Hi, we keep hearing from university groups who steer swarms of magnetic particles and watch them by ultrasound. They all end up winding their own coils, badly. I want a proper bench coil system for them, about ten a year. The swarm lives in a 45 x 25 x 5 mm cavity in a soft gelatin block. The field has to reach 8 mT on any of three square axes and be even to 2% over the cavity. In use it turns level at 4 to 6 Hz and is tilted by up to 6 degrees to make the swarm travel. A full run is ten minutes at 8 mT from cold, and the thing must shut itself off before it overheats.

It has to work with what the labs own. The ultrasound probe has a 50 x 20 mm head, 24 long, on a 40 wide body, weighs 90 g and is pressed against the gelatin from the side with up to 2 N. A pen camera, 13 mm in diameter, 120 long and 40 g, looks down from above. Power comes from three amplifiers of 48 V and 10 A, through an 8-pole, 5.08 mm pitch connector, with a 24 V enable line. Changing a sample must not mean setting the probe height or camera focus again. Cables aside, it gets 550 mm of bench width with the sample drawn out, 300 of depth and 450 of height under a shelf. One person carries it, so 7 kg at most.

Aim for 1,500 euros in materials and shop time, without probe, camera and amplifiers. We're a small instrument workshop: there's no money for dedicated tooling at ten a year, and our lathe won't take long work.

**Design reasoning**

## What the experiment asks of the coils

The cavity's corners lie 26 mm from the coils' centre, so the field must hold within 2% that far out. The swarm needs a view from the side and one from above, and the sample needs a way out. Nothing near the centre may be magnetic. The loads are small: 2 N from the probe, and the frame's own weight when someone lifts it by one ring.

One coil per axis would leave three sides open. But a coil of 81 mm radius, 40 mm from the centre, gives 30% more field at the near end of the cavity. Matched pairs, spaced by one radius, lose only about 1.15 (x/R)^4, which is 0.7% there. I take three pairs.

## Nesting the pairs round the probe

The vertical pair goes innermost. To tilt the field by 6° it needs only 8 sin 6° = 0.84 mT, so it makes about 0.2 W beside gelatin that melts easily. With the vertical pair outside, a level pair at full field would sit there and make some 20 W.

The other sizes follow from the inside out:

- **Inner pair:** 33 mm between its plates takes the platform, tray and 13 mm high tank. The swarm's floor lies 0.5 mm above the coil centre.
- **Middle pair:** 56 mm between its plates passes the 50 mm probe head with 3 mm a side.
- **Outer pair:** the middle coils' corners reach 91.5 mm from its axis, inside a winding bore of 93.3 mm. It can hardly be smaller.

| Pair | Mean radius / spacing, mm | Turns a coil | Peak at 8 mT | Loss a pair |
|---|---|---|---|---|
| Outer, along the probe | 104 / 105 | 152 | 6.1 A | 56 W |
| Middle, across it | 81 / 80 | 113 | 6.4 A | 35 W |
| Inner, upright | 56 / 55 | 66 | 7.5 A | 20 W |

The current comes from B = 0.7155 µ0 N I / R, the loss from I²R/2.

## Wire between two amplifier limits

| Copper wire in the outer coil | Result |
|---|---|
| 0.8 mm | about 48 V when hot: no reserve |
| **1.2 mm** | 6.1 A x 3.0 Ω x 1.15 hot = 21 V, about 22 V with inductance at 6 Hz |
| 1.6 mm | over 10 A |

Heat is the harder limit. A middle coil takes 17.7 W into 0.58 kg of copper, or 224 J/K. With no heat lost it would go from 22 to 60 °C in under 8 minutes. Air cooling should stretch that to about 11 minutes, an estimate still to be tested. I add no fan. Each coil carries a 60 °C switch under its tape.

## Formers without tooling

A bobbin turned from solid would start as a thick disc, up to 246 mm across and mostly cut to waste, six times per rig. Instead, each winding lies on a circle of 6 mm pins between two flat 3 mm plates. That serves the cost aim, and the plates stay clear to look through.

The outer coils' plates run down into feet and are the frame. The middle coils' plates have tenons that stand 2.3 mm deep in notches of the two inner uprights. The middle and inner pairs weigh 2.3 kg, so eight lower notches carry about 3 N each. Four tie rods hold the uprights 85 mm apart: two at the feet, one at the right, one at the upper left. The left side at mid-height stays open for the sample.

## Getting the sample out

The tank could be lifted through the upper coil's 87 mm opening, but the camera is in the way and would need setting again. So a tray slides 120 mm out to the left, away from the stand. There the tank is 6 mm clear of the upper coil's plate and lifts straight off.

The tray's side tongues run under lips. With 42 mm still in the guide and 0.3 mm of play, it droops 0.4°. A screw head in a slot stops it. A fence holds the tank at the back and both ends. In front the tank stands 2 mm proud, so the probe touches only gelatin.

## Holding probe and camera

Both hang on one post whose foot stands free on rubber pads. On a shared base the probe would need its own slide. Here the user eases the whole stand back a few millimetres, and heights and focus stay set.

Collars with brass M4 set screws hold the arms. The probe's 2 N at 180 mm asks 0.36 N m. A screw at 0.5 N m presses with about 625 N and holds 625 x 0.15 x 2 x 3 mm = 0.56 N m. A felt ring carries the 0.4 N camera while it is slid to height; a set screw then locks it, and its own knob does the fine focus.

The foot is steel for weight, and lies more than 170 mm from the centre.

## Pieces and how they are made

| Pieces | Material | Process, and what it asks |
|---|---|---|
| Plates, platform, tray, fence | acrylic | laser: flat outlines; only the tray's tongues need milling |
| Windings | copper | wound on a split mandrel, varnished, taped |
| Pins, sleeves, ties | acetal | turned from 6 mm rod |
| Foot | S235 steel | milled, painted |
| Toe of the foot | 6061 aluminium | sawn from 20 x 5 mm bar, drilled, painted |
| Post | 304 stainless | cut from rod, as it is too long for the lathe; its end is drilled and tapped |
| Arms | 304 stainless | cut from 5.5 mm rod, too slender to turn; silver-brazed to their collars |
| Collars, camera ring | brass | turned, painted |
| Probe fork | 6061 aluminium | milled, anodised |
| Probe saddles, junction box and lid | PA12 | powder printed |
| Tank form | PETG | filament printed |

Frame screws are nylon. Sheet varies by ±0.15 mm, so the notches and openings have play for it.

## Leads that cannot be crossed

Each coil has one four-pole plug for its winding and its switch, coded to fit only its own header. A board in a box behind the rear coil links each pair in series. It runs the enable line through all six plugs, so a hot coil or a drawn plug cuts the amplifiers. Cable ties on the plates and the box take any pull off the splices. The controller's 8-pole socket is soldered to the board and lies flush in an opening of the box's lid.

## Building and service

1. Complete each coil with its switch, tape, pins, plates and plug.
2. Join the inner pair over the platform, and slide the middle coils on from both sides.
3. Stand up the rear coil with its four ties, lay the core in its notches, and close with the front coil.
4. Fit the box, board, plugs, tray and stand.
5. Calibrate with a Hall probe, with the stand in place.

To change a coil, undo the screws, cut its cable ties and the silicone dabs that hold the winding. An inner coil means taking the core apart.

## Check against the brief

| Target | Verdict |
|---|---|
| 8 mT on each axis, to 6 Hz, from 10 A and 48 V | met by calculation: 7.5 A and 22 V at most |
| Even to 2% | to be tested; with the windings' real sections, about 1% calculated for the middle pair, and 1.6% for the inner, at the cavity's corners |
| Ten minutes from cold | to be tested; about 11 estimated for the level pairs. The upright pair, if driven to 8 mT peaks throughout, reaches 60 °C in under 6 with no heat lost; ask the buyer if a run needs that, which would take more copper |
| Shuts itself off | to be tested: the switches sense the bore, and the copper's middle may be hotter; its resistance at switch-off will tell if the switch must open lower |
| Probe height and focus kept | heights stay clamped, the stand's place on the bench is set by hand; to be measured: whether each fresh tank's floor returns within the camera's depth of focus |
| 2 N on the probe | stand tips back only at 12.7 x 64 / 124 = 6.6 N; the collar's grip, and the rubber pads' hold against swivelling, to be tested |
| The labs' probe and camera | 3 mm a side for the head, 0.1 mm in the ring for the camera; the saddles follow an assumed probe tail and must be fitted to the real one |
| 550 x 300 x 450 mm | met: 468 x 225 x 389 |
| 7 kg | met: 5.5 kg nominal, about 6.1 adding up the pieces |
| 1,500 euros | not costed: add up parts and shop time before release, with three winding mandrels and a brazing jig; sheet-and-pin formers help |

Weak spots still open:

- The tenons are short, so the upper left tie matters. Whether they hold when the frame is lifted by one ring is to be worked out; if not, it needs another tie.
- The steel foot may disturb the field slightly, hence the calibration with it in place. If it spoils the 2%, the foot must be brass.

## A toe against toppling

On its foot alone the stand would tip toward the coils with 0.6 N at the top of the post, or 1.8 N down on an arm's end, and it is pushed by hand at every sample change. So an aluminium toe reaches 126 mm from the foot along the bench, in front of the coils. Two M3 screws hold it in a seat under the foot, and the fourth rubber pad lies under its far end.

The stand's 12.7 N now act at least 64 mm inside the lines between its pads. At the top of the post it tips with 12.7 x 64 / 389 = 2.1 N in the worst direction, and under the camera arm's end with 12.7 x 66 / 77 = 11 N. The first is still little, so collars must be set with a hand on the post, and the stand is pushed by its foot. A heavier foot stays open: the weight limit leaves 0.9 kg.

design.py (build123d, millimetres) builds the pieces and their assembly, and ends with product, the parts list, where each made piece names the folder of its shop programs. Its other words: bodies: what moves as one, the first standing still; joins: how the copies of a body hold; joints: a tree, each at 0 in the pose drawn; after: joints that move first; holds_by: the pair that keeps a setting, or hand, or load; lifts_off: kept on by its weight, or free to be pulled out; loose: taken away before the rest moves; stops: copies that meet at the end of a range; cables: drawn only; order: each copy with the way it comes from, and how far; show: about six seconds of the product at work; comes_out: pulls right out; beside: lies by the product; yearly: how many are made in a year; spec: the ratings, loads, sizes and flows of such a product; turn: leaves its place by turning; drives: what moves each axis; tools: tool points with their payload. Part 1 of 2:

FILE: design.py
from itertools import combinations
from math import atan2, cos, degrees, radians, sin

from build123d import *


# Three nested Helmholtz pairs round one centre: outer along y, middle along x, inner along z.
CENTRE_Z = 123
SHEET, SHEET_SCATTER = 3, 0.15      # extruded acrylic, ISO 7823-2
PLAY = 0.3                      # between cut plates, and between a winding and its former
SCREW_D, SMALL_SCREW_D = 3, 2.5      # nylon screws ISO 7045; the small ones go into the short outer pins
SCREW_HOLE, SMALL_HOLE = 3.4, 3
PITCH, PAN_HEAD = {2.5: 0.45, 3: 0.5, 4: 0.7, 5: 0.8}, {2.5: (5, 2.1), 2.9: (5.5, 2.4), 3: (5.6, 2.4)}      # by thread: ISO 261 coarse; ISO 7045, and the tapping screw
SUNK_HEAD, SINK_D = (6.72, 2, 1.3), 6.9      # ISO 10642 M3: the head, the width and depth of its socket, and its countersink
SUNK = (SINK_D - SUNK_HEAD[0]) / 2
OUTER_PIN_SCREW, PIN_SCREW, BRIDGE_SCREW, TIE_SCREW = 8, 10, 18, 30      # lengths: two diameters engage
NUT = (5.5, 2.4)                # ISO 4032 M3
PIN_D, SLEEVE_BORE, EDGE = 6, 3.2, 0.3
TIE_THREAD, TIE_DRILLED = 12, 14
DRILL_POINT = 0.3               # height of a 118 degree point, in diameters

# Windings. Each is wound from the bore outward: its start is spliced to a lead on the bore, its finish on the rim, and no wire crosses a side.
WIRE, ENAMELLED = 1.2, 1.27     # the copper, and over its enamel: IEC 60317 grade 1
LAYER_GAP = 0.29                # enamel and varnish between the round wires, drawn as a gap
TAPE = 0.15                     # two laps of polyimide round each winding, which also bind its splices and its thermal switch to it
SPLICE, RIM_SPLICE_END = (2.8, 2.8, 10), 11      # a soldered splice in its shrink sleeve, lying across the winding; where the one on the rim ends
THERMAL, THERMAL_BED = (2.4, 5.4, 13.5), 0.1      # TB02 switch, with both leads at one end, on heat-conducting glue
SWITCH_ANGLE, LEAD_HOLE_D = -8, 4.5      # from the start's splice round to the switch, with the finish's midway; the leads' holes, in one flange of a coil only
OUTER_LEADS, MIDDLE_LEADS, INNER_LEADS = (-78.75, -168.75), (-22.5, -157.5), (105, 105)      # the middle of those holes, on each coil's flange

# Cable ties. Each goes round a coil's four leads and a web of the plate that they lie on
STRAP, STRAP_HEAD = (2.5, 1), (4.5, 4.5, 3.5)
STRAP_SPAN, STRAP_RISE, STRAP_HOLE = 4.2, 2.7, 3.2      # the loop's width, its height over the plate, and its holes
LUG_W, LUG_END, LUG_R = 20, 5, 4      # a middle or inner coil's tie sits on a lug of its outer flange, which ends so far past it
MIDDLE_STRAP_R, INNER_STRAP = 102, (-15, 73, 90)      # x, y and the leads' heading on the flange
FRONT_STRAP_X, REAR_STRAP_ANGLE, CARRIER_STRAP_ANGLE = -12, -146.25, -112.5      # these go round the edge of the plate's opening

# Outer pair: mean radius 104, spacing 105
OUTER_R, OUTER_W, OUTER_GAP = 115, 14, 85
OUTER_PINS, OUTER_PIN_R = 16, 90
OUTER_LAYERS, OUTER_TURNS = 16, 152
UPRIGHT_BORE_R, UPRIGHT_FLAT = 85, 77
OUTER_KEEPER_R = OUTER_R + PLAY + PIN_D / 2
FOOT_X, FOOT_TIE, TOE_R = 123, (113, -116), 1
NECK_ANGLE, NECK_R, NECK_SWEEP = 37, 18, 112

# Middle pair: mean radius 81, spacing 80
MIDDLE_R, MIDDLE_W, MIDDLE_GAP = 87, 18, 56
MIDDLE_PINS, MIDDLE_PIN_R = 8, 71.5
MIDDLE_LAYERS, MIDDLE_TURNS = 9, 113
MIDDLE_FLANGE_R, MIDDLE_BORE_R = 88, 66.5
MIDDLE_TAB, MIDDLE_TAB_R = 103, 10
MIDDLE_KEEPER_R, MIDDLE_TIE = MIDDLE_R + PLAY + PIN_D / 2, (33, 95)
TENON_TOP, TENON_LENGTH, TENON_R = 80, 2.3, 0.5
LEDGE, RELIEF_R = 48, 1         # where the ledges for the inner pair begin, and the relief in their corners
KEY_ROOM = (112, 41)            # only here is the opening wide enough for a plain inner flange, so no inner coil goes in upside down

# Inner pair: mean radius 56, spacing 55
INNER_R, INNER_W, INNER_GAP = 60, 16, 33
INNER_PINS, INNER_PIN_R = 8, 48.5
INNER_LAYERS, INNER_TURNS = 6, 66
INNER_FLANGE_R, INNER_BORE_R = 62, 43.5
INNER_TAB, INNER_TAB_W, INNER_TAB_R = 84, 62, 3
INNER_KEEPER_R, INNER_TIE = 64, (75.5, 26.5)
INNER_SHOULDER = 53.5           # half the width that enters the middle flange
INNER_TOP = INNER_GAP / 2 + 2 * SHEET + INNER_W
INNER_HEADROOM = 4 * SHEET_SCATTER + 2 * PLAY      # its four flanges go in when all are at their thickest

# Tank and swarm
TANK, CAVITY, CAVITY_R = (60, 40, 13), (45, 25, 5), 0.5
TANK_DRAFT = 1                  # it leaves its form; the coupling gel fills the 0.1 at the lens
FORM_WALL, INSERT_SEAT, FORM_AT = 2.5, 1, (10, 140)      # the open form that it is poured in lies behind the rig
SWARM_D, SWARM_H, CHAIN_W, CHAIN_PITCH, CHAINS = 2.5, 0.4, 0.25, 0.5, 5      # 22.5 micrograms at 4.5 a square millimetre

# Platform: the riser is a tray that slides between the inner ties, with a tongue along each side under the guide's lips.
# In, it has the tank at the centre; out to the left, it is still carried, and the tank is 6 clear of the upper coil
BRIDGE_LEFT, BRIDGE_RIGHT, BRIDGE_W, PLATFORM_R, HEAD_HOLE_D = -96, 72, 78, 2, 7
RISER_T, RISER_END, RISER_NOSE, LEAD_IN = 6, -122, 66, 3
FENCE_WALL, FENCE_END, RISER_SETBACK = 3, 36, 2      # the fence takes the probe's push; in front the tank stands proud, so the probe meets nothing else
RISER_HALF, DECK_HALF, TONGUE_T = TANK[1] / 2 + FENCE_WALL, TANK[1] / 2 - RISER_SETBACK, SHEET - PLAY
LIP_T, LIP_EDGE, LIP_END, LIP_GAP = 2, 19, 70, 28      # from the centre: the lips' edges, their ends, and the probe's way between the front ones
TRAY_OUT, STOP_AT, STOP_SCREW = 120, (-90, 11), 8      # the head of a screw in the bridge runs in a slot of the tray; without it the tray comes right out
GRIP_D, GRIP_AT = 16, -108
BRIDGE_Z = CENTRE_Z - INNER_GAP / 2
TANK_Z = BRIDGE_Z + SHEET + RISER_T
FLOOR_Z = TANK_Z + TANK[2] - CAVITY[2]

# Bought units
CAMERA_D, CAMERA_L, CAMERA_CAP, CAMERA_TIP_Z, CAMERA_PLAY = 13, 116, (9, 4), CENTRE_Z + 55, 0.1
PROBE_HEAD, PROBE_BODY, PROBE_CONE, PROBE_END_W, PROBE_END_H = (50, 24, 20), (40, 46), 20, 10, 9
PROBE_CORNER, PROBE_EDGE, PROBE_NECK, PROBE_LENS = 4, 1.5, 17, (44, 10, 0.6)
CAMERA_EDGE, LENS_D, LENS_DEPTH = 0.6, 8, 1.5
CAMERA_STEM = 4                 # the cap is the camera's focusing knob, and turns on the cable's outlet
PROBE_BOOT, PROBE_SEAM = (7.5, 6, 3), 0.3      # the cable's strain relief, and the seam between the two shells
PROBE_WAIST = (28, 8)           # width and place at which the cone begins to thin
PROBE_Z = FLOOR_Z + 0.6         # the image plane lies just above the tank's floor

# Stand
FOOT, FOOT_LAND, FOOT_BEVEL = (92, 140, 10), 2, 30      # the land under the bevel
FOOT_PAD = (16, 16, 1)          # rubber, flush with three corners and with the toe's end, so that the foot neither slides nor swivels
POST_AT, POST_INSET = (180, -98), 18
STAND_TOE, TOE_INSET, TOE_SCREW_L, SEAT_R = (160, 20, 5), 12, 8, 3      # a flat bar against toppling toward the coils; where it begins, from the post; and the cutter's radius in its seat
TOE_REACH = STAND_TOE[0] + TOE_INSET - FOOT[0] / 2
TOE_SCREWS = [(-TOE_INSET - back, STAND_TOE[1] / 2 - POST_INSET) for back in (6, 24)]
POST_D, POST_L, POST_SEAT = 6, 385, 7      # stock rod
POST_SCREW_L, POST_THREAD, POST_DRILLED = 10, 9, 12
POST_BORE = 6.03                # takes the h9 rod as drawn
COLLAR_D, COLLAR_H = 14, 10
ARM_D, SOCKET_D = 5.5, 5.6      # the gap takes the silver braze, or in the fork the retaining compound
COLLAR_FLOOR, RING_FLOOR = 3.8, 7.1      # where the arms end, from each holder's centre
SET_D, SET_L = 4, 4             # ISO 4026 M4
RING_D, RING_DROP = 18, 1       # wall for the arm's socket, and how far the ring's middle lies below the arm
RING_SET_D, RING_SET_L = 2.5, 2.5      # ISO 4026 M2.5
DRAG_BORE, DRAG_GROOVE_D, DRAG_GROOVE_W, DRAG_AT = 12.5, 15.5, 1.5, 3.3      # a felt ring, squeezed 17%
PROBE_REACH = 167               # from the post to the centre of the fork's bend
FORK_GAP, FORK_WALL, FORK_BACK, FORK_DEPTH, FORK_LEG = 24.6, 4.5, 6, 15, 34
FORK_OUTER = FORK_GAP / 2 + FORK_WALL
FORK_SOCKET, FORK_PIN_D, FORK_PIN_L = 5, 2, 12      # a dowel ISO 2338 through fork and arm keeps the probe level
FORK_PIN_DRILL, FORK_PIN_REAMED, FORK_PIN_DRILLED = 1.8, 12.4, 13
ARM_END_GAP, ARM_PIN_HOLE, PUNCH_HOLE = 0.3, 2.03, 1.2      # the dowel alone sets the arm's depth; it slips through the arm, and a punch can drive it out
FORK_PIN_AT, FORK_FLOOR = FORK_OUTER - FORK_SOCKET / 2, FORK_OUTER - FORK_SOCKET
FORK_SET_D, FORK_SET_L, FORK_SET_AT = 5, 5, (PROBE_REACH - POST_AT[0], 3)      # ISO 4026 M5 of nylon, under the probe
SADDLE_W, SADDLE_FRONT, SADDLE_REAR, SADDLE_EDGE = 20, -5, 9, 7      # each way from that screw, and its rim from the probe's axis
SADDLE_CROWN, SADDLE_LIP, DIMPLE_D, DIMPLE_DEPTH = 2, 1.5, 5.4, 0.5
SADDLE_BACK = PROBE_HEAD[2] / 2 + SADDLE_CROWN
SADDLE_Y = POST_AT[1] + FORK_SET_AT[1]
CAMERA_ARM_Z, PROBE_ARM_Z = CENTRE_Z + 140, PROBE_Z + SADDLE_BACK - FORK_GAP / 2
CAMERA_REACH = Vector(*POST_AT).length
CAMERA_ARM_L = CAMERA_REACH - COLLAR_FLOOR - RING_FLOOR
PROBE_ARM_L = PROBE_REACH - COLLAR_FLOOR - FORK_FLOOR - ARM_END_GAP
ARM_PIN_AT = PROBE_REACH - COLLAR_FLOOR - FORK_PIN_AT

# Junction board, in a closed box behind the rear upright. The coils' plugs lie under the lid's high part; its low part is flush with the controller's socket
BOARD, BOARD_AT = (140, 46, 1.6), (20, -89.5)
BOARD_HOLE, BOARD_HOLES = 3.2, [(-65.5, -5), (17, 19), (17, -19), (60.5, 19), (60.5, -19)]
BOX_WALL, BOX_PLAY, BOX_R, BOX_BOSS_D, BOX_LEDGE, DRAIN_D = 2, 0.5, 4, 7, 2, 2
BOX_FOOT, BOX_FLOOR, BOX_DEEP, BOX_STEP = 3, -5, 32, 11      # its feet clear the pins' screws; floor and high rim from the board's underside; where the lid steps down
BOX = (BOARD[0] + 2 * (BOX_PLAY + BOX_WALL), BOARD[1] + 2 * (BOX_PLAY + BOX_WALL))
BOX_SCREW_D, BOX_SCREW_L, BOX_PILOT, BOX_PILOT_L = 2.9, 9.5, 2.3, 8.5      # tapping screws, for board and lid
BOX_FEET, MOUNT_SCREW = [(86, -85), (52, -108)], 16      # it is screwed to two pins of the rear coil, and to two more outside the winding
NOTCH_DEPTH, COMB_H, COMB_SLOT = 3.3, 8, (1.6, 3.2)      # each coil's leads enter by a notch in the rim, and are tied to the comb above it
# Phoenix MSTB 2,5: pitch 5.08, 12 A, 320 V, safe to the finger
POLE_PITCH, POLE_HOLE, POLE_POST, POLE_TAIL, POST_H = 5.08, 1.4, 1, 3.9, 10
HEADER_SIDES, HEADER_H, HEADER_END, HEADER_FLANGE = (-3.8, 4.8), 12, 1, 5.08
NOSE_SIDES, NOSE_L, PLUG_SIDES, PLUG_H = (-3, 3.2), 8.3, (-4.5, 10.5), 10
CODE_RIB, PLUG_BARB, WIRE_MOUTH, SCREW_WELL = (1.4, 0.8), (3, 0.4, 1.5), (3, 3, 5), (3.4, 5)
COIL_POLES, INPUT_POLES = 4, 8      # a coil's plug: 1 and 2 its thermal switch, 3 the black finish, 4 the red start
SOCKET_PITCH, SOCKET_ROWS, FIRST_SOCKET, INPUT_SOCKET = 24, (4, -14), -50, (42.5, 4)
COIL_SOCKETS = {coil: (FIRST_SOCKET + k % 3 * SOCKET_PITCH, SOCKET_ROWS[k // 3]) for k, coil in enumerate(("Right", "Upper", "Left", "Rear", "Lower", "Front"))}
CODES = dict(zip(COIL_SOCKETS, combinations(range(COIL_POLES), 2)))      # two coding ribs on four poles: each plug fits its own header only
NOTCHES = {coil: x - SOCKET_PITCH / 2 * SOCKET_ROWS.index(y) for coil, (x, y) in COIL_SOCKETS.items()}
BOX_LOW = BOARD[2] + HEADER_H - BOX_WALL
BACK_Y = OUTER_GAP / 2 + 2 * SHEET + OUTER_W
BOARD_Y = BACK_Y + BOX_FOOT + BOX_WALL - BOX_FLOOR

UP = (Align.CENTER, Align.CENTER, Align.MIN)
DOWN = (Align.CENTER, Align.CENTER, Align.MAX)


def circle_of(radius, count):
    return [polar(radius, k * 360 / count) for k in range(count)]


def corners(x, y):
    return [(x, y), (-x, y), (-x, -y), (x, -y)]


def polar(radius, angle):
    return (radius * cos(radians(angle)), radius * sin(radians(angle)))


def former_r(pin_r):
    """The bore of a taped winding, which drops over its pins."""
    return pin_r + PIN_D / 2 + PLAY


def lead_holes(pin_r, outer_r, angle):
    """For a winding's start lead, its switch's leads and its finish lead."""
    return [*(polar(former_r(pin_r) + TAPE - SPLICE[0] / 2, angle + side * SWITCH_ANGLE / 2) for side in (1, -1)), polar(outer_r - TAPE + SPLICE[0] / 2, angle)]


def strap_place(strap, height=0):
    """Its x lies along the leads."""
    x, y, way = strap
    return Location((x, y, height), (0, 0, way))


def strap_holes(strap, sides=(1, -1)):
    return [strap_place(strap) * Pos(0, side * (STRAP_SPAN / 2 + STRAP[1])) for side in sides]


# The uprights are tied at both feet and on the right. On the left each coil has a pin of its own, and the way is open for the tray
OUTER_PIN_PLACES = circle_of(OUTER_PIN_R, OUTER_PINS) + [(0, OUTER_KEEPER_R)]
# The fourth tie, at the upper left, keeps the uprights shut on the upper tenons. Its sleeves take the place of one pin in each coil
FRONT_TOP_TIE, REAR_TOP_TIE = (OUTER_PIN_PLACES[OUTER_PINS // 4 + side * OUTER_PINS // 8] for side in (1, -1))
FRONT_PIN_PLACES = [p for p in OUTER_PIN_PLACES if p != FRONT_TOP_TIE] + [(-OUTER_KEEPER_R, 0)]
REAR_PIN_PLACES = [p for p in OUTER_PIN_PLACES if p != REAR_TOP_TIE] + [(OUTER_KEEPER_R, 0)] + BOX_FEET
FRONT_TIES, REAR_TIES = ([(side * OUTER_KEEPER_R, 0), *corners(*FOOT_TIE)[:2], top] for side, top in ((1, FRONT_TOP_TIE), (-1, REAR_TOP_TIE)))
MIDDLE_PIN_PLACES = circle_of(MIDDLE_PIN_R, MIDDLE_PINS) + [(0, MIDDLE_KEEPER_R), (0, -MIDDLE_KEEPER_R)]
INNER_PIN_PLACES = circle_of(INNER_PIN_R, INNER_PINS) + [(INNER_KEEPER_R, 0), (-INNER_KEEPER_R, 0)]
GATE_PINS = MIDDLE_PIN_PLACES[0:MIDDLE_PINS:MIDDLE_PINS // 2]      # level with the probe: screwed from outside only, so no head stands in its way
BRIDGE_PINS = INNER_PIN_PLACES[1:INNER_PINS:2]
BOX_PINS = [OUTER_PIN_PLACES[3 * OUTER_PINS // 4 + k] for k in (1, -1)] + BOX_FEET
BOX_MOUNTS = [(x - BOARD_AT[0], y - BOARD_AT[1]) for x, y in BOX_PINS]
LID_HOLES = corners(BOX[0] / 2 - BOX_R, BOX[1] / 2 - BOX_R)
FRONT_STRAP = (FRONT_STRAP_X, -UPRIGHT_FLAT - STRAP_SPAN / 2, 180)
REAR_STRAP = (*polar(UPRIGHT_BORE_R + STRAP_SPAN / 2, REAR_STRAP_ANGLE), REAR_STRAP_ANGLE + 90)
CARRIER_STRAP = (*polar(MIDDLE_BORE_R + STRAP_SPAN / 2, CARRIER_STRAP_ANGLE), CARRIER_STRAP_ANGLE - 90)
MIDDLE_STRAPS = [(*polar(MIDDLE_STRAP_R, angle), angle) for angle in MIDDLE_LEADS]


# ---- Clear plates

def upright_blank(pins, ties):
    """The ring on its flared feet, with the screw holes; the origin is on the coil's axis."""
    neck = Vector(CENTRE_Z, 0).rotate(Axis.Z, -NECK_ANGLE)
    with BuildSketch() as blank:
        with BuildLine():
            CenterArc((0, 0), CENTRE_Z, -NECK_ANGLE, 90 + NECK_ANGLE)
            hollow = JernArc(neck, Vector(0, -1).rotate(Axis.Z, -NECK_ANGLE), NECK_R, NECK_SWEEP)
            TangentArc(hollow @ 1, (FOOT_X, -CENTRE_Z), tangent=hollow % 1)
            Line((FOOT_X, -CENTRE_Z), (0, -CENTRE_Z))
            mirror(about=Plane.YZ)
        make_face()
        toes = blank.vertices().group_by(Axis.X)
        fillet(toes[0] + toes[-1], TOE_R)
        with Locations(*pins):
            Circle(SMALL_HOLE / 2, mode=Mode.SUBTRACT)
        with Locations(*ties):
            Circle(SCREW_HOLE / 2, mode=Mode.SUBTRACT)
    return blank.sketch


def make_front_upright():
    with BuildPart() as upright:
        with BuildSketch():
            add(upright_blank(FRONT_PIN_PLACES, FRONT_TIES))
            Circle(UPRIGHT_BORE_R, mode=Mode.SUBTRACT)
        extrude(amount=SHEET)
    return upright.part


def make_rear_upright():
    with BuildPart() as upright:
        with BuildSketch():
            add(upright_blank(REAR_PIN_PLACES, REAR_TIES))
            Circle(UPRIGHT_BORE_R, mode=Mode.SUBTRACT)
            with Locations(*lead_holes(OUTER_PIN_R, OUTER_R, OUTER_LEADS[1])):
                Circle(LEAD_HOLE_D / 2, mode=Mode.SUBTRACT)
            with Locations(*strap_holes(REAR_STRAP, [-1])):
                Circle(STRAP_HOLE / 2, mode=Mode.SUBTRACT)
        extrude(amount=SHEET)
    return upright.part


def notched_upright(pins, ties, leads=False):
    """Its opening has flats with four notches each. The middle flanges' tenons stand in them: the inner notches locate, the outer ones only carry."""
    notches = [MIDDLE_GAP / 2 + SHEET / 2, MIDDLE_GAP / 2 + MIDDLE_W + 1.5 * SHEET]
    with BuildSketch() as opening:
        Circle(UPRIGHT_BORE_R)
        Rectangle(2 * UPRIGHT_BORE_R, 2 * UPRIGHT_FLAT, mode=Mode.INTERSECT)
        Rectangle(2 * notches[1], 2 * UPRIGHT_FLAT)
        for x, play in zip(notches, (PLAY, 2 * PLAY)):
            with Locations((x, PLAY), (-x, PLAY)):
                Rectangle(SHEET + 2 * play, 2 * (TENON_TOP + PLAY))
    with BuildPart() as upright:
        with BuildSketch():
            add(upright_blank(pins, ties))
            add(opening.sketch, mode=Mode.SUBTRACT)
            if leads:
                with Locations(*lead_holes(OUTER_PIN_R, OUTER_R, OUTER_LEADS[0])):
                    Circle(LEAD_HOLE_D / 2, mode=Mode.SUBTRACT)
                with Locations(*strap_holes(FRONT_STRAP, [1])):
                    Circle(STRAP_HOLE / 2, mode=Mode.SUBTRACT)
        extrude(amount=SHEET)
    return upright.part


def make_inner_upright():
    return notched_upright(FRONT_PIN_PLACES, FRONT_TIES, leads=True)


def make_rear_inner_upright():
    return notched_upright(REAR_PIN_PLACES, REAR_TIES)


def lead_flange(blank, bore_r, holes, strap):
    """A coil's outer flange: the only one with holes for its leads, and with the lug that they are tied to."""
    with BuildPart() as flange:
        with BuildSketch():
            with Locations(strap_place(strap) * Pos(LUG_END, 0)):
                RectangleRounded(2 * LUG_W, LUG_W, LUG_R, align=(Align.MAX, Align.CENTER))
            add(blank)
            Circle(bore_r, mode=Mode.SUBTRACT)
            with Locations(*holes):
                Circle(LEAD_HOLE_D / 2, mode=Mode.SUBTRACT)
            with Locations(*strap_holes(strap)):
                Circle(STRAP_HOLE / 2, mode=Mode.SUBTRACT)
        extrude(amount=SHEET)
    return flange.part


def middle_blank(pins):
    """The ring with a tab above and below, which stand between the uprights."""
    with BuildSketch() as blank:
        Circle(MIDDLE_FLANGE_R)
        RectangleRounded(OUTER_GAP - 2 * PLAY, 2 * MIDDLE_TAB, MIDDLE_TAB_R)
        RectangleRounded(OUTER_GAP + 2 * TENON_LENGTH, 2 * TENON_TOP, TENON_R)
        with Locations(*pins, *corners(*MIDDLE_TIE)):
            Circle(SCREW_HOLE / 2, mode=Mode.SUBTRACT)
    return blank.sketch


def make_middle_flange():
    return lead_flange(middle_blank(MIDDLE_PIN_PLACES), MIDDLE_BORE_R, lead_holes(MIDDLE_PIN_R, MIDDLE_R, MIDDLE_LEADS[0]), MIDDLE_STRAPS[0])


def make_carrier_flange():
    """The middle coil's flange toward the centre: four ledges in its opening carry the inner pair. The left one has the front coil's leads tied to it."""
    with BuildSketch() as opening:
        Circle(MIDDLE_BORE_R)
        Rectangle(2 * LEDGE, 2 * MIDDLE_BORE_R + SHEET, mode=Mode.INTERSECT)
        with Locations((0, INNER_HEADROOM / 2)):      # the inner pair rests on the lower ledges, so the play lies above
            Rectangle(2 * (INNER_SHOULDER + PLAY), 2 * INNER_TOP + INNER_HEADROOM)
            RectangleRounded(KEY_ROOM[0], KEY_ROOM[1] + INNER_HEADROOM, RELIEF_R)
            with Locations(*corners(INNER_SHOULDER + PLAY, INNER_TOP + INNER_HEADROOM / 2)):
                Circle(RELIEF_R)
    with BuildPart() as flange:
        with BuildSketch():
            add(middle_blank([p for p in MIDDLE_PIN_PLACES if p not in GATE_PINS]))
            add(opening.sketch, mode=Mode.SUBTRACT)
            with Locations(*strap_holes(CARRIER_STRAP, [1])):
                Circle(STRAP_HOLE / 2, mode=Mode.SUBTRACT)
        extrude(amount=SHEET)
    return flange.part


def inner_blank(shoulders):
    with BuildSketch() as blank:
        Circle(INNER_FLANGE_R)
        if shoulders:      # they bear on the carrier flanges
            with Locations(*corners(MIDDLE_GAP / 2 - PLAY + PIN_D / 2, INNER_SHOULDER + PIN_D / 2)):
                Rectangle(PIN_D, PIN_D, mode=Mode.SUBTRACT)
        RectangleRounded(2 * INNER_TAB, INNER_TAB_W, INNER_TAB_R)
        with Locations(*INNER_PIN_PLACES, *corners(*INNER_TIE)):
            Circle(SCREW_HOLE / 2, mode=Mode.SUBTRACT)
    return blank.sketch


def make_inner_flange():
    """The plain one, toward the centre."""
    with BuildPart() as flange:
        with BuildSketch():
            add(inner_blank(shoulders=False))
            Circle(INNER_BORE_R, mode=Mode.SUBTRACT)
        extrude(amount=SHEET)
    return flange.part


def make_inner_lead_flange():
    return lead_flange(inner_blank(shoulders=True), INNER_BORE_R, lead_holes(INNER_PIN_R, INNER_R, INNER_LEADS[0]), INNER_STRAP)


def bridge_blank():
    with BuildSketch() as blank:
        with Locations(((BRIDGE_LEFT + BRIDGE_RIGHT) / 2, 0)):
            RectangleRounded(BRIDGE_RIGHT - BRIDGE_LEFT, BRIDGE_W, PLATFORM_R)
        with Locations(*BRIDGE_PINS):
            Circle(SCREW_HOLE / 2, mode=Mode.SUBTRACT)
    return blank.sketch


def make_bridge():
    with BuildPart() as bridge:
        with BuildSketch():
            add(bridge_blank())
            with Locations(*[(side * x, 0) for x in (INNER_PIN_R, INNER_KEEPER_R) for side in (1, -1)], *corners(*INNER_TIE)[1:3]):      # the lower coil's screw heads, and its left ties
                Circle(HEAD_HOLE_D / 2, mode=Mode.SUBTRACT)
            with Locations(STOP_AT):
                Circle(SCREW_HOLE / 2, mode=Mode.SUBTRACT)
        extrude(amount=SHEET)
    return bridge.part


def make_tray_guide():
    """It lies on the bridge. Its slot is flared at the mouth, and its end stops the tray."""
    side = RISER_HALF + PLAY
    with BuildPart() as guide:
        with BuildSketch():
            add(bridge_blank())
            Polygon((BRIDGE_LEFT, -side - LEAD_IN), (BRIDGE_LEFT + 2 * LEAD_IN, -side), (RISER_NOSE, -side),
                    (RISER_NOSE, side), (BRIDGE_LEFT + 2 * LEAD_IN, side), (BRIDGE_LEFT, side + LEAD_IN), align=None, mode=Mode.SUBTRACT)
            with Locations((-INNER_TIE[0], 0)):
                SlotCenterToCenter(2 * INNER_TIE[1], HEAD_HOLE_D, rotation=90, mode=Mode.SUBTRACT)
        extrude(amount=SHEET)
    return guide.part


def lip(left):
    """A strip that is cemented on the guide and held by the bridge's screws. It keeps the tray's tongue down; the origin is under the tank's centre."""
    with BuildPart() as strip:
        with BuildSketch() as outline:
            with Locations((left, LIP_EDGE)):
                Rectangle(LIP_END - left, BRIDGE_W / 2 - LIP_EDGE, align=(Align.MIN, Align.MIN))
            fillet(outline.vertices(), PLATFORM_R)
            with Locations(*[(x, y) for x, y in BRIDGE_PINS if x > left and y > 0]):
                Circle(SCREW_HOLE / 2, mode=Mode.SUBTRACT)
        extrude(amount=LIP_T)
    return strip.part


def make_rear_lip():
    return lip(-LIP_END)


def make_front_lip():
    return lip(LIP_GAP)


def riser_blank():
    """The tray as it is cut; the origin is under the tank's centre."""
    with BuildPart() as blank:
        with BuildSketch() as outline:
            with Locations((RISER_END, 0)):
                Rectangle(RISER_NOSE - RISER_END, 2 * RISER_HALF, align=(Align.MIN, Align.CENTER))
            chamfer(outline.vertices().group_by(Axis.X)[-1], LEAD_IN)
            fillet(outline.vertices().group_by(Axis.X)[0], GRIP_D / 2)
            with Locations((GRIP_AT, 0)):
                Circle(GRIP_D / 2, mode=Mode.SUBTRACT)
            with Locations((STOP_AT[0] - HEAD_HOLE_D / 2, STOP_AT[1])):
                SlotOverall(HEAD_HOLE_D / 2 + TRAY_OUT + PAN_HEAD[SCREW_D][0] / 2, HEAD_HOLE_D, align=(Align.MIN, Align.CENTER), mode=Mode.SUBTRACT)
        extrude(amount=RISER_T)
    return blank.part


def make_riser():
    blank = riser_blank()
    with BuildPart() as riser:
        add(blank)
        with Locations(*[((RISER_END + RISER_NOSE) / 2, side * RISER_HALF, TONGUE_T) for side in (1, -1)]):      # the rebates that leave the tongues
            Box(RISER_NOSE - RISER_END, 2 * (RISER_HALF - DECK_HALF), RISER_T, align=UP, mode=Mode.SUBTRACT)
    return riser.part


def make_fence():
    """It holds the tank at the back and at both ends, and is cemented on the tray."""
    with BuildPart() as fence:
        with BuildSketch() as outline:
            with Locations((0, -DECK_HALF)):
                Rectangle(2 * FENCE_END, RISER_HALF + DECK_HALF, align=(Align.CENTER, Align.MIN))
            chamfer(outline.vertices(), LEAD_IN)
            Rectangle(TANK[0] + 2 * PLAY, TANK[1], mode=Mode.SUBTRACT)
        extrude(amount=RISER_T)
    return fence.part


# ---- Windings, and the tape round them

def ring(pin_r, outer_r, width, inset):
    with BuildPart() as part:
        with BuildSketch(Plane.XY.offset(inset)):
            Circle(outer_r - inset)
            Circle(former_r(pin_r) + inset, mode=Mode.SUBTRACT)
        extrude(amount=width - PLAY - 2 * inset)
    return part.part


def winding(pin_r, outer_r, width, layers):
    # The turns are drawn as one spiral band with two laps a layer, which has the copper's weight
    copper, first = ring(pin_r, outer_r, width, TAPE), former_r(pin_r) + TAPE + ENAMELLED / 2
    rise = (outer_r - TAPE - ENAMELLED / 2 - first) / (layers - 1)
    walls = [[(-1) ** k * (first + rise / 2 + k * rise / 4 + side * LAYER_GAP / 2) for k in range(4 * (layers - 2) + 1)] for side in (1, -1)]
    with BuildPart() as coil:
        add(copper)
        with BuildSketch():
            with BuildLine():
                for wall in walls:
                    for a, b in zip(wall, wall[1:]):
                        ThreePointArc((a, 0), ((a + b) / 2, (a - b) / 2), (b, 0))
                for end in (0, -1):
                    Line((walls[0][end], 0), (walls[1][end], 0))
            make_face()
        extrude(amount=width, mode=Mode.SUBTRACT)
    return coil.part


def seats(pin_r, outer_r, width):
    """Where the start's splice, the finish's splice and the switch lie on a winding. Each x points away from the copper, and the leads leave along z."""
    bore, rim = Location((former_r(pin_r) + TAPE, 0, width - PLAY), (0, 0, 180)), Rot(0, 0, SWITCH_ANGLE / 2) * Pos(outer_r - TAPE, 0, RIM_SPLICE_END)
    return bore, rim, Rot(0, 0, SWITCH_ANGLE) * bore * Pos(THERMAL_BED, 0, 0)


def tape(pin_r, outer_r, width):
    """It rises over both splices and over the switch, and is open where their leads leave."""
    outside, copper = ring(pin_r, outer_r, width, 0), ring(pin_r, outer_r, width, TAPE)
    with BuildPart() as wrap:
        for solid, lap, mode in ((outside, TAPE, Mode.ADD), (copper, 0, Mode.SUBTRACT)):
            add(solid, mode=mode)
            for seat, (depth, breadth, length) in zip(seats(pin_r, outer_r, width), (SPLICE, SPLICE, THERMAL)):
                with Locations(seat * Pos(-2 * TAPE, 0, 0)):
                    Box(depth + 2 * TAPE + lap, breadth + 2 * lap, length + lap, align=(Align.MIN, Align.CENTER, Align.MAX), mode=mode)
    return wrap.part


def make_outer_winding():
    return winding(OUTER_PIN_R, OUTER_R, OUTER_W, OUTER_LAYERS)


def make_middle_winding():
    return winding(MIDDLE_PIN_R, MIDDLE_R, MIDDLE_W, MIDDLE_LAYERS)


def make_inner_winding():
    return winding(INNER_PIN_R, INNER_R, INNER_W, INNER_LAYERS)


def make_outer_tape():
    return tape(OUTER_PIN_R, OUTER_R, OUTER_W)


def make_middle_tape():
    return tape(MIDDLE_PIN_R, MIDDLE_R, MIDDLE_W)


def make_inner_tape():
    return tape(INNER_PIN_R, INNER_R, INNER_W)


# ---- White pins, sleeves and ties

def spacer(length, bore):
    with BuildPart() as part:
        Cylinder(PIN_D / 2, length, align=UP)
        Cylinder(bore / 2, length, align=UP, mode=Mode.SUBTRACT)
        chamfer(part.edges().filter_by(GeomType.CIRCLE), EDGE)
    return part.part


def tapped_hole(thread_d, thread, drilled):
    """A blind hole that goes up from z = 0, with the drill's point."""
    drill_d = thread_d - PITCH[thread_d]
    with BuildPart() as hole:
        with BuildSketch(Plane.XZ):
            Polygon((0, 0), (thread_d / 2 + EDGE, 0), (thread_d / 2, EDGE), (thread_d / 2, thread), (drill_d / 2, thread),
                    (drill_d / 2, drilled), (0, drilled + DRILL_POINT * drill_d), align=None)
        revolve(axis=Axis.Z)
    return hole.part


def tie(length):
    hole = tapped_hole(SCREW_D, TIE_THREAD, TIE_DRILLED)
    with BuildPart() as part:
        Cylinder(PIN_D / 2, length, align=UP)
        chamfer(part.edges().filter_by(GeomType.CIRCLE), EDGE)
        with Locations(Location(), Location((0, 0, length), (180, 0, 0))):
            add(hole, mode=Mode.SUBTRACT)
    return part.part


def make_outer_pin():
    return spacer(OUTER_W, SMALL_SCREW_D)


def make_middle_pin():
    return spacer(MIDDLE_W, SCREW_D)


def make_inner_pin():
    return spacer(INNER_W, SCREW_D)


def make_outer_sleeve():
    return spacer(OUTER_W, SLEEVE_BORE)


def make_middle_sleeve():
    return spacer(MIDDLE_W, SLEEVE_BORE)


def make_inner_sleeve():
    return spacer(INNER_W, SLEEVE_BORE)


def make_outer_tie():
    return tie(OUTER_GAP)


def make_middle_tie():
    return tie(MIDDLE_GAP)


def make_inner_tie():
    return tie(INNER_GAP)


# ---- Tank and swarm

def make_tank():
    """Gelatin, poured afresh in the tank form. At about 1550 m/s and 0.15 dB a cm and MHz, its wall costs 2.3 dB there and back at 10 MHz."""
    with BuildPart() as tank:
        with BuildSketch():
            Rectangle(*TANK[:2])
        extrude(amount=TANK[2], taper=TANK_DRAFT)
        with BuildSketch(Plane.XY.offset(TANK[2])):
            RectangleRounded(*CAVITY[:2], CAVITY_R)
        extrude(amount=-CAVITY[2], mode=Mode.SUBTRACT)
    return tank.part


def make_tank_form():
    """The tank is poured upside down over the insert, struck off at the brim and chilled."""
    with BuildPart() as form:
        with BuildSketch():
            RectangleRounded(TANK[0] + 2 * FORM_WALL, TANK[1] + 2 * FORM_WALL, FORM_WALL)
        extrude(amount=FORM_WALL + TANK[2])
        with BuildSketch(Plane.XY.offset(FORM_WALL + TANK[2])):
            Rectangle(*TANK[:2])
        extrude(amount=-TANK[2], taper=TANK_DRAFT, mode=Mode.SUBTRACT)
        with Locations((0, 0, FORM_WALL)):
            Box(CAVITY[0] + PLAY, CAVITY[1] + PLAY, INSERT_SEAT, align=DOWN, mode=Mode.SUBTRACT)
    return form.part


def make_form_insert():
    """It is glued in the form. Its polished face gives the cavity the flat floor that the swarm runs on."""
    with BuildPart() as insert:
        with BuildSketch():
            RectangleRounded(*CAVITY[:2], CAVITY_R)
        extrude(amount=INSERT_SEAT + CAVITY[2])
    return insert.part


def make_swarm():
    """A patch of particle chains that lie along the field."""
    with BuildPart() as swarm:
        Cylinder(SWARM_D / 2, SWARM_H, align=UP)
        with BuildSketch(Plane.XY.offset(SWARM_H)):
            with GridLocations(0, CHAIN_PITCH, 1, CHAINS - 1):
                Rectangle(SWARM_D, CHAIN_PITCH - CHAIN_W)
        extrude(amount=-SWARM_H / 2, mode=Mode.SUBTRACT)
    return swarm.part


# ---- Stand

def make_stand_foot():
    """The origin is under the post."""
    width, depth, height = FOOT
    with BuildPart() as foot:
        with BuildSketch():
            with Locations((0, depth / 2 - POST_INSET)):
                Rectangle(width, depth)
        extrude(amount=FOOT_LAND)
        extrude(foot.faces().sort_by(Axis.Z)[-1], amount=height - FOOT_LAND, taper=FOOT_BEVEL)
        with Locations((0, 0, height)):
            Hole(POST_BORE / 2, POST_SEAT)
        chamfer(foot.edges().filter_by(GeomType.CIRCLE).sort_by(Axis.Z)[-1], EDGE)
        with Locations(Plane.XY.reverse()):
            CounterSinkHole(SCREW_HOLE / 2, SINK_D / 2, counter_sink_angle=90)
        with BuildSketch():      # the toe's seat, open to the front and the left
            with Locations((SEAT_R - TOE_INSET, STAND_TOE[1] - POST_INSET + PLAY)):
                RectangleRounded(width, 2 * STAND_TOE[1], SEAT_R, align=(Align.MAX, Align.MAX))
        extrude(amount=STAND_TOE[2], mode=Mode.SUBTRACT)
        with BuildSketch():      # tapped through
            with Locations(*TOE_SCREWS):
                Circle(SCREW_D / 2)
        extrude(amount=height, mode=Mode.SUBTRACT)
    return foot.part


def make_stand_toe():
    """The origin is under the post, like the foot's; it runs along -x."""
    length, width, height = STAND_TOE
    with BuildPart() as toe:
        with BuildSketch():
            with Locations((-TOE_INSET, -POST_INSET)):
                RectangleRounded(length, width, TOE_R, align=(Align.MAX, Align.MIN))
        extrude(amount=height)
        with Locations(*[Location((*at, 0), (180, 0, 0)) for at in TOE_SCREWS]):
            CounterSinkHole(SCREW_HOLE / 2, SINK_D / 2, counter_sink_angle=90)
    return toe.part


def make_post():
    hole = tapped_hole(SCREW_D, POST_THREAD, POST_DRILLED)
    with BuildPart() as post:
        Cylinder(POST_D / 2, POST_L, align=UP)
        chamfer(post.edges().filter_by(GeomType.CIRCLE), EDGE)
        add(hole, mode=Mode.SUBTRACT)
    return post.part


def collar(outer_d, bore, floor, set_d, level=0):
    """The arm's socket looks along +x, the set screw's hole along -y, both at that level."""
    with BuildPart() as part:
        Cylinder(outer_d / 2, COLLAR_H)
        Hole(bore / 2)
        chamfer(part.edges().filter_by(GeomType.CIRCLE), EDGE)
        with BuildSketch(Plane.YZ.offset(floor)):
            with Locations((0, level)):
                Circle(SOCKET_D / 2)
        extrude(amount=outer_d, mode=Mode.SUBTRACT)
        with BuildSketch(Plane.XZ):
            with Locations((0, level)):
                Circle(set_d / 2)
        extrude(amount=outer_d, mode=Mode.SUBTRACT)
    return part.part


def make_post_collar():
    return collar(COLLAR_D, POST_BORE, COLLAR_FLOOR, SET_D)


def make_camera_ring():
    """Its z points down, to the felt ring's end."""
    plain = collar(RING_D, CAMERA_D + CAMERA_PLAY, RING_FLOOR, RING_SET_D, -RING_DROP)
    with BuildPart() as holder:
        add(plain)
        with Locations((0, 0, DRAG_AT)):
            Cylinder(DRAG_GROOVE_D / 2, DRAG_GROOVE_W, mode=Mode.SUBTRACT)
    return holder.part


def make_camera_arm():
    with BuildPart() as arm:
        Cylinder(ARM_D / 2, CAMERA_ARM_L, align=UP)
        chamfer(arm.edges().filter_by(GeomType.CIRCLE), EDGE)
    return arm.part


def make_probe_arm():
    with BuildPart() as arm:
        Cylinder(ARM_D / 2, PROBE_ARM_L, align=UP)
        chamfer(arm.edges().filter_by(GeomType.CIRCLE), EDGE)
        with Locations(Location((0, 0, ARM_PIN_AT), (90, 0, 0))):
            Hole(ARM_PIN_HOLE / 2)
    return arm.part


def make_probe_fork():
    """The origin is the centre of the bend's outside; the legs point along -x."""
    with BuildPart() as fork:
        with BuildSketch(Plane.XZ):
            for radius, centre, mode in ((FORK_OUTER, 0, Mode.ADD), (FORK_GAP / 2, FORK_WALL - FORK_BACK, Mode.SUBTRACT)):
                with Locations((centre, 0)):
                    Circle(radius, mode=mode)
                    Rectangle(FORK_LEG, 2 * radius, align=(Align.MAX, Align.CENTER), mode=mode)
        extrude(amount=FORK_DEPTH / 2, both=True)
        with BuildSketch(Plane.YZ.offset(FORK_FLOOR)):
            Circle(SOCKET_D / 2)
        extrude(amount=FORK_BACK, mode=Mode.SUBTRACT)
        with BuildSketch(Plane.XY.shift_origin((FORK_PIN_AT, FORK_DEPTH / 2, 0))):      # the dowel's hole, from behind
            Polygon((0, 0), (0, -FORK_PIN_DRILLED - DRILL_POINT * FORK_PIN_DRILL), (FORK_PIN_DRILL / 2, -FORK_PIN_DRILLED), (FORK_PIN_DRILL / 2, -FORK_PIN_REAMED),
                    (FORK_PIN_D / 2, -FORK_PIN_REAMED), (FORK_PIN_D / 2, -EDGE), (FORK_PIN_D / 2 + EDGE, 0), align=None)
        revolve(axis=Axis((FORK_PIN_AT, 0, 0), (0, 1, 0)), mode=Mode.SUBTRACT)
        with Locations(Location((FORK_PIN_AT, 0, 0), (90, 0, 0))):
            Hole(PUNCH_HOLE / 2)
        with BuildSketch():
            with Locations(FORK_SET_AT):
                Circle(FORK_SET_D / 2)
        extrude(amount=-FORK_OUTER, mode=Mode.SUBTRACT)
    return fork.part


def make_probe_saddle():
    """Two of them cradle the probe's tail. The lip bears on the back of the fork's leg, the dimple takes the screw's tip; the origin is on the probe's axis."""
    probe, leg = make_probe(), FORK_DEPTH / 2 - FORK_SET_AT[1]
    with BuildPart() as saddle:
        with BuildSketch(Plane.YZ):
            Polygon((SADDLE_FRONT, SADDLE_EDGE), (SADDLE_REAR, SADDLE_EDGE), (SADDLE_REAR, SADDLE_BACK + SADDLE_LIP), (leg, SADDLE_BACK + SADDLE_LIP),
                    (leg, SADDLE_BACK), (SADDLE_FRONT, SADDLE_BACK), align=None)
        extrude(amount=SADDLE_W / 2, both=True)
        with Locations((0, 0, SADDLE_BACK)):
            Cylinder(DIMPLE_D / 2, DIMPLE_DEPTH, align=DOWN, mode=Mode.SUBTRACT)
        with Locations((0, -TANK[1] / 2 - SADDLE_Y, 0)):
            add(probe, mode=Mode.SUBTRACT)
    return saddle.part


# ---- Junction board and its box. The origin of all three pieces is the middle of the board's underside.

def poles(centre, count):
    return [(centre[0] + (k - (count - 1) / 2) * POLE_PITCH, centre[1]) for k in range(count)]


def make_junction_board():
    with BuildPart() as board:
        with BuildSketch():
            Rectangle(*BOARD[:2])
            with Locations(*LID_HOLES):
                Circle(BOX_R + BOX_PLAY, mode=Mode.SUBTRACT)
            with Locations(*BOARD_HOLES):
                Circle(BOARD_HOLE / 2, mode=Mode.SUBTRACT)
            with Locations(*poles(INPUT_SOCKET, INPUT_POLES), *[p for at in COIL_SOCKETS.values() for p in poles(at, COIL_POLES)]):
                Circle(POLE_HOLE / 2, mode=Mode.SUBTRACT)
        extrude(amount=BOARD[2])
    return board.part


def make_junction_box():
    back, comb = BOX_FLOOR - BOX_WALL, BOX_DEEP - NOTCH_DEPTH
    with BuildPart() as box:
        with BuildSketch(Plane.XY.offset(back)):
            RectangleRounded(*BOX, BOX_R)
        extrude(amount=BOX_DEEP - back)
        for level, ledge in ((BOX_FLOOR, BOX_LEDGE), (0, 0)):      # the board lies on a ledge along each long wall
            with BuildSketch(Plane.XY.offset(level)):
                Rectangle(BOX[0] - 2 * BOX_WALL, BOX[1] - 2 * (BOX_WALL + ledge))
                with Locations(*LID_HOLES):
                    Circle(BOX_R, mode=Mode.SUBTRACT)
            extrude(amount=BOX_DEEP - level, mode=Mode.SUBTRACT)
        with Locations((BOX_STEP - PLAY, 0, BOX_LOW)):
            Box(*BOX, BOX_DEEP, align=(Align.MIN, Align.CENTER, Align.MIN), mode=Mode.SUBTRACT)
        for places, top in ((BOARD_HOLES, 0), (BOX_MOUNTS, BOX_FLOOR)):      # bosses and feet
            with BuildSketch(Plane.XY.offset(top)):
                with Locations(*places):
                    Circle(BOX_BOSS_D / 2)
            extrude(amount=back - BOX_FOOT - top)
        with Locations(*[(x, y, 0) for x, y in BOARD_HOLES], *[(x, y, BOX_LOW if x > BOX_STEP else BOX_DEEP) for x, y in LID_HOLES]):
            Cylinder(BOX_PILOT / 2, BOX_PILOT_L, align=DOWN, mode=Mode.SUBTRACT)
        with Locations(*[(x, y, BOX_FLOOR) for x, y in BOX_MOUNTS]):
            Cylinder(SMALL_HOLE / 2, BOX_WALL + BOX_FOOT, align=DOWN, mode=Mode.SUBTRACT)
        with BuildSketch(Plane.XY.offset(comb)) as outline:
            with Locations((min(NOTCHES.values()) - SOCKET_PITCH / 4, BOX[1] / 2)):
                Rectangle(len(NOTCHES) * SOCKET_PITCH / 2, COMB_H, align=(Align.MIN, Align.MIN))
            fillet(outline.vertices().group_by(Axis.Y)[-1], BOX_WALL)
            with Locations(*[(x + side * (STRAP_SPAN + COMB_SLOT[0]) / 2, (BOX[1] + COMB_H) / 2) for x in NOTCHES.values() for side in (1, -1)]):
                Rectangle(*COMB_SLOT, mode=Mode.SUBTRACT)
        extrude(amount=-SHEET)
        with Locations(*[(x, BOX[1] / 2, comb) for x in NOTCHES.values()]):
            Box(STRAP_SPAN, 2 * BOX_WALL, NOTCH_DEPTH, align=UP, mode=Mode.SUBTRACT)
        with Locations(*[Location((x, -BOX[1] / 2, BOX_LOW / 2), (90, 0, 0)) for x in (FIRST_SOCKET, INPUT_SOCKET[0])]):
            Cylinder(DRAIN_D / 2, 2 * BOX_WALL, mode=Mode.SUBTRACT)
    return box.part


def make_junction_lid():
    end, low, high = BOX[0] / 2, BOX_LOW + BOX_WALL, BOX_DEEP + BOX_WALL
    with BuildPart() as lid:
        with BuildSketch(Plane.XZ):
            Polygon((-end, BOX_DEEP), (BOX_STEP, BOX_DEEP), (BOX_STEP, BOX_LOW), (end, BOX_LOW), (end, low), (BOX_STEP + BOX_WALL, low), (BOX_STEP + BOX_WALL, high), (-end, high), align=None)
        extrude(amount=BOX[1] / 2, both=True)
        upright = lid.edges().filter_by(Axis.Z).group_by(Axis.X)
        fillet(upright[0] + upright[-1], BOX_R)
        with BuildSketch():
            with Locations(*LID_HOLES):
                Circle(BOARD_HOLE / 2)
            with Locations((INPUT_SOCKET[0], INPUT_SOCKET[1] + sum(HEADER_SIDES) / 2)):
                Rectangle(INPUT_POLES * POLE_PITCH + 2 * (HEADER_FLANGE + PLAY), HEADER_SIDES[1] - HEADER_SIDES[0] + 2 * PLAY)
        extrude(amount=high, mode=Mode.SUBTRACT)
    return lid.part


# ---- Bought parts

def make_pan_screw(d, length):
    head_d, head_h = PAN_HEAD[d]
    with BuildPart() as screw:
        Cylinder(head_d / 2, head_h, align=UP)
        fillet(screw.edges().sort_by(Axis.Z)[-1], head_h / 2)
        with Locations((0, 0, head_h)):
            for turn in (0, 90):
                Box(head_d / 2, head_d / 8, head_d / 4, rotation=(0, 0, turn), align=DOWN, mode=Mode.SUBTRACT)
        Cylinder(d / 2, length, align=DOWN)
    return screw.part


def make_nut():
    with BuildPart() as nut:
        with BuildSketch():
            RegularPolygon(NUT[0] / 2, 6, major_radius=False)
            Circle(SCREW_D / 2, mode=Mode.SUBTRACT)
        extrude(amount=NUT[1])
    return nut.part


def make_cable_tie():
    """Drawn tight and cut off. The leads run along x on a plate whose face is z = 0; the head lies behind the plate."""
    with BuildPart() as strap:
        with BuildSketch(Plane.YZ):
            for band, mode in ((STRAP[1], Mode.ADD), (0, Mode.SUBTRACT)):
                with Locations((0, STRAP_RISE - STRAP_SPAN / 2)):
                    Circle(STRAP_SPAN / 2 + band, mode=mode)
                    Rectangle(STRAP_SPAN + 2 * band, STRAP_RISE - STRAP_SPAN / 2 + SHEET + band, align=(Align.CENTER, Align.MAX), mode=mode)
        extrude(amount=STRAP[0] / 2, both=True)
        with Locations((0, 0, -SHEET)):
            Box(*STRAP_HEAD, align=DOWN)
    return strap.part


def make_set_screw(d, length):
    with BuildPart() as screw:
        Cylinder(d / 2, length, align=DOWN)
        chamfer(screw.edges().sort_by(Axis.Z)[0], 0.12 * d)
        with BuildSketch():
            RegularPolygon(d / 4, 6, major_radius=False)
        extrude(amount=-0.39 * d, mode=Mode.SUBTRACT)
    return screw.part


def make_sunk_screw(length):
    head_d, key, key_depth = SUNK_HEAD
    with BuildPart() as screw:
        Cone(SCREW_D / 2, head_d / 2, (head_d - SCREW_D) / 2, align=DOWN)
        Cylinder(SCREW_D / 2, length, align=DOWN)
        with BuildSketch():
            RegularPolygon(key / 2, 6, major_radius=False)
        extrude(amount=-key_depth, mode=Mode.SUBTRACT)
    return screw.part


def make_fork_pin():
    with BuildPart() as pin:
        Cylinder(FORK_PIN_D / 2, FORK_PIN_L, align=UP)
        chamfer(pin.edges().filter_by(GeomType.CIRCLE), FORK_PIN_D / 10)
    return pin.part

def make_drag_ring():
    with BuildPart() as felt:
        Cylinder(DRAG_GROOVE_D / 2, DRAG_GROOVE_W)
        Hole(DRAG_BORE / 2)
    return felt.part


def make_foot_pad():
    with BuildPart() as pad:
        Box(*FOOT_PAD, align=UP)
    return pad.part


def make_camera():
    """The origin is on the lens."""
    with BuildPart() as camera:
        Cylinder(CAMERA_D / 2, CAMERA_L, align=UP)
        chamfer(camera.edges().filter_by(GeomType.CIRCLE), CAMERA_EDGE)
        with Locations((0, 0, CAMERA_L)):
            Cylinder(CAMERA_STEM / 2, CAMERA_CAP[1], align=UP)
        Cylinder(LENS_D / 2, LENS_DEPTH, align=UP, mode=Mode.SUBTRACT)
    return camera.part


def make_focus_knob():
    with BuildPart() as knob:
        Cylinder(CAMERA_CAP[0] / 2, CAMERA_CAP[1], align=UP)
        fillet(knob.edges().sort_by(Axis.Z)[-1], CAMERA_CAP[1] / 4)
        Hole((CAMERA_STEM + CAMERA_PLAY) / 2)
    return knob.part


def make_probe():
    """The origin is the middle of the lens; the body lies along -y."""
    width, length, thickness = PROBE_HEAD
    cone = length + PROBE_BODY[1]
    with BuildPart() as probe:
        with BuildSketch(Plane.XZ.offset(PROBE_LENS[2])):
            RectangleRounded(width, thickness, PROBE_CORNER)
        extrude(amount=length - PROBE_LENS[2])
        fillet(probe.edges().filter_by(Plane.XZ), PROBE_EDGE)
        with BuildSketch(Plane.XZ):
            RectangleRounded(*PROBE_LENS[:2], PROBE_EDGE)
        extrude(amount=PROBE_LENS[2])
        with BuildSketch(Plane.XZ.offset(length)):
            Ellipse(PROBE_BODY[0] / 2, PROBE_NECK / 2)
        with BuildSketch(Plane.XZ.offset(length + PROBE_BODY[1] / 4)):
            Ellipse(PROBE_BODY[0] / 2, thickness / 2)
        with BuildSketch(Plane.XZ.offset(cone)):
            Ellipse(PROBE_BODY[0] / 2, thickness / 2)
        with BuildSketch(Plane.XZ.offset(cone + PROBE_WAIST[1])):
            Ellipse(PROBE_WAIST[0] / 2, thickness / 2)
        with BuildSketch(Plane.XZ.offset(cone + PROBE_CONE)):
            Ellipse(PROBE_END_W / 2, PROBE_END_H / 2)
        loft(ruled=True)
        with Locations(Location((0, -cone - PROBE_CONE, 0), (90, 0, 0))):
            Cone(PROBE_BOOT[0] / 2, PROBE_BOOT[1] / 2, PROBE_BOOT[2], align=UP)
        with BuildSketch():      # the seam runs along both sides, from the head to the strain relief
            sides = [(width, PROBE_LENS[2]), (width, length - PROBE_SEAM), (PROBE_BODY[0], length - PROBE_SEAM), (PROBE_BODY[0], cone),
                     (PROBE_WAIST[0], cone + PROBE_WAIST[1]), (PROBE_END_W, cone + PROBE_CONE)]
            Polygon((width, -PROBE_LENS[2]), *[(across / 2 - PROBE_SEAM, -back) for across, back in sides], (width, -cone - PROBE_CONE), align=None)
            mirror(about=Plane.YZ)
        extrude(amount=PROBE_SEAM / 2, both=True, mode=Mode.SUBTRACT)
    return probe.part


def make_thermal_switch():
    """It lies on its face at x = 0; the leads leave at z = 0."""
    with BuildPart() as switch:
        with BuildSketch():
            RectangleRounded(*THERMAL[:2], EDGE, align=(Align.MIN, Align.CENTER))
        extrude(amount=-THERMAL[2])
    return switch.part


def make_header(count, code, end=HEADER_END):
    """Phoenix MSTBVA, or with screw flanges MSTBV-GF: a shroud round square posts. Coding sections fill its grooves but at the poles of code."""
    front = (Align.CENTER, Align.MIN, Align.MIN)
    with BuildPart() as header:
        with Locations((0, HEADER_SIDES[0], 0)):
            Box(count * POLE_PITCH + 2 * end, HEADER_SIDES[1] - HEADER_SIDES[0], HEADER_H, align=front)
        with Locations((0, NOSE_SIDES[0], HEADER_H - NOSE_L)):
            Box(count * POLE_PITCH, NOSE_SIDES[1] - NOSE_SIDES[0], NOSE_L, align=front, mode=Mode.SUBTRACT)
        with Locations(*[(poles((0, 0), count)[k][0], NOSE_SIDES[1], HEADER_H - NOSE_L) for k in code]):
            Box(*CODE_RIB, NOSE_L, align=front, mode=Mode.SUBTRACT)
        with Locations((0, HEADER_SIDES[0], HEADER_H - NOSE_L / 2)):      # the window for the plug's barb
            Box(PLUG_BARB[0], NOSE_SIDES[0] - HEADER_SIDES[0], PLUG_BARB[2], align=front, mode=Mode.SUBTRACT)
        if end == HEADER_FLANGE:
            with Locations(*[(x, y, HEADER_H) for x, y in poles((0, 0), count + 2)[::count + 1]]):
                Hole(SMALL_SCREW_D / 2, HEADER_H / 2)
        with BuildSketch(Plane.XY.offset(-POLE_TAIL)):
            with Locations(*poles((0, 0), count)):
                Rectangle(POLE_POST, POLE_POST)
        extrude(amount=POLE_TAIL + POST_H)
    return header.part


def make_plug(code):
    """Phoenix MSTB screw plug, with a coding rib at the poles of code; the origin is in the header's mouth."""
    with BuildPart() as plug:
        for sides, height in ((PLUG_SIDES, PLUG_H), (NOSE_SIDES, -NOSE_L)):
            with BuildSketch():
                with Locations((0, sum(sides) / 2)):
                    Rectangle(COIL_POLES * POLE_PITCH, sides[1] - sides[0])
            extrude(amount=height)
        with Locations(*[poles((0, NOSE_SIDES[1]), COIL_POLES)[k] for k in code]):
            Box(*CODE_RIB, NOSE_L, align=(Align.CENTER, Align.MIN, Align.MAX))
        with Locations((0, NOSE_SIDES[0], -NOSE_L / 2)):
            Box(*PLUG_BARB, align=(Align.CENTER, Align.MAX, Align.MIN))
        with Locations(*poles((0, 0), COIL_POLES)):
            with Locations((0, 0, POST_H - HEADER_H)):
                Box(POLE_POST, POLE_POST, NOSE_L, align=DOWN, mode=Mode.SUBTRACT)
            with Locations((0, 0, PLUG_H)):
                Box(*WIRE_MOUTH, align=DOWN, mode=Mode.SUBTRACT)
            with Locations(Location((0, PLUG_SIDES[1], PLUG_H / 2), (90, 0, 0))):
                Cylinder(SCREW_WELL[0] / 2, SCREW_WELL[1], align=UP, mode=Mode.SUBTRACT)
    return plug.part


# ---- Places. Each coil has a plane on its face toward the centre, with z pointing away from the centre.

def coil_planes(gap, across, axis):
    centre = Vector(0, 0, CENTRE_Z)
    return [Plane(centre + Vector(axis) * side * gap / 2, Vector(across) * side, Vector(axis) * side) for side in (1, -1)]


OUTER = coil_planes(OUTER_GAP, (1, 0, 0), (0, -1, 0))      # front, rear
MIDDLE = coil_planes(MIDDLE_GAP, (0, 1, 0), (1, 0, 0))      # right, left
INNER = coil_planes(INNER_GAP, (1, 0, 0), (0, 0, 1))      # upper, lower
FRONT, REAR = OUTER
UPPER, LOWER = INNER
TURNED = Rot(180, 0, 0)
BOARD_PLANE = Plane(REAR.from_local_coords((*BOARD_AT, BOARD_Y - OUTER_GAP / 2)), REAR.x_dir, REAR.z_dir)
CAMERA_BEARING = degrees(atan2(-POST_AT[1], -POST_AT[0]))
CAMERA_SIDE = Location((*POST_AT, CAMERA_ARM_Z), (0, 0, CAMERA_BEARING))
PROBE_SIDE = Location((*POST_AT, PROBE_ARM_Z), (0, 0, 180))
RING = CAMERA_SIDE * Location((CAMERA_REACH, 0, -RING_DROP), (0, 180, 0))
FORK = PROBE_SIDE * Location((PROBE_REACH, 0, 0), (0, 0, 180))
FOOT_PLACE = Location((*POST_AT, FOOT_PAD[2]))
PAD_PLACES = [Pos(POST_AT[0] + x - reach, POST_AT[1] - POST_INSET + FOOT[1] / 2 + y)
              for (x, y), reach in zip(corners((FOOT[0] - FOOT_PAD[0]) / 2, (FOOT[1] - FOOT_PAD[1]) / 2), (0, 0, TOE_REACH, 0))]      # the third lies under the toe's end


def on(planes, places, height, turn=Location()):
    """A place for each point on each plane, at that height."""
    return [plane.location * Pos(*p, height) * turn for plane in planes for p in places]
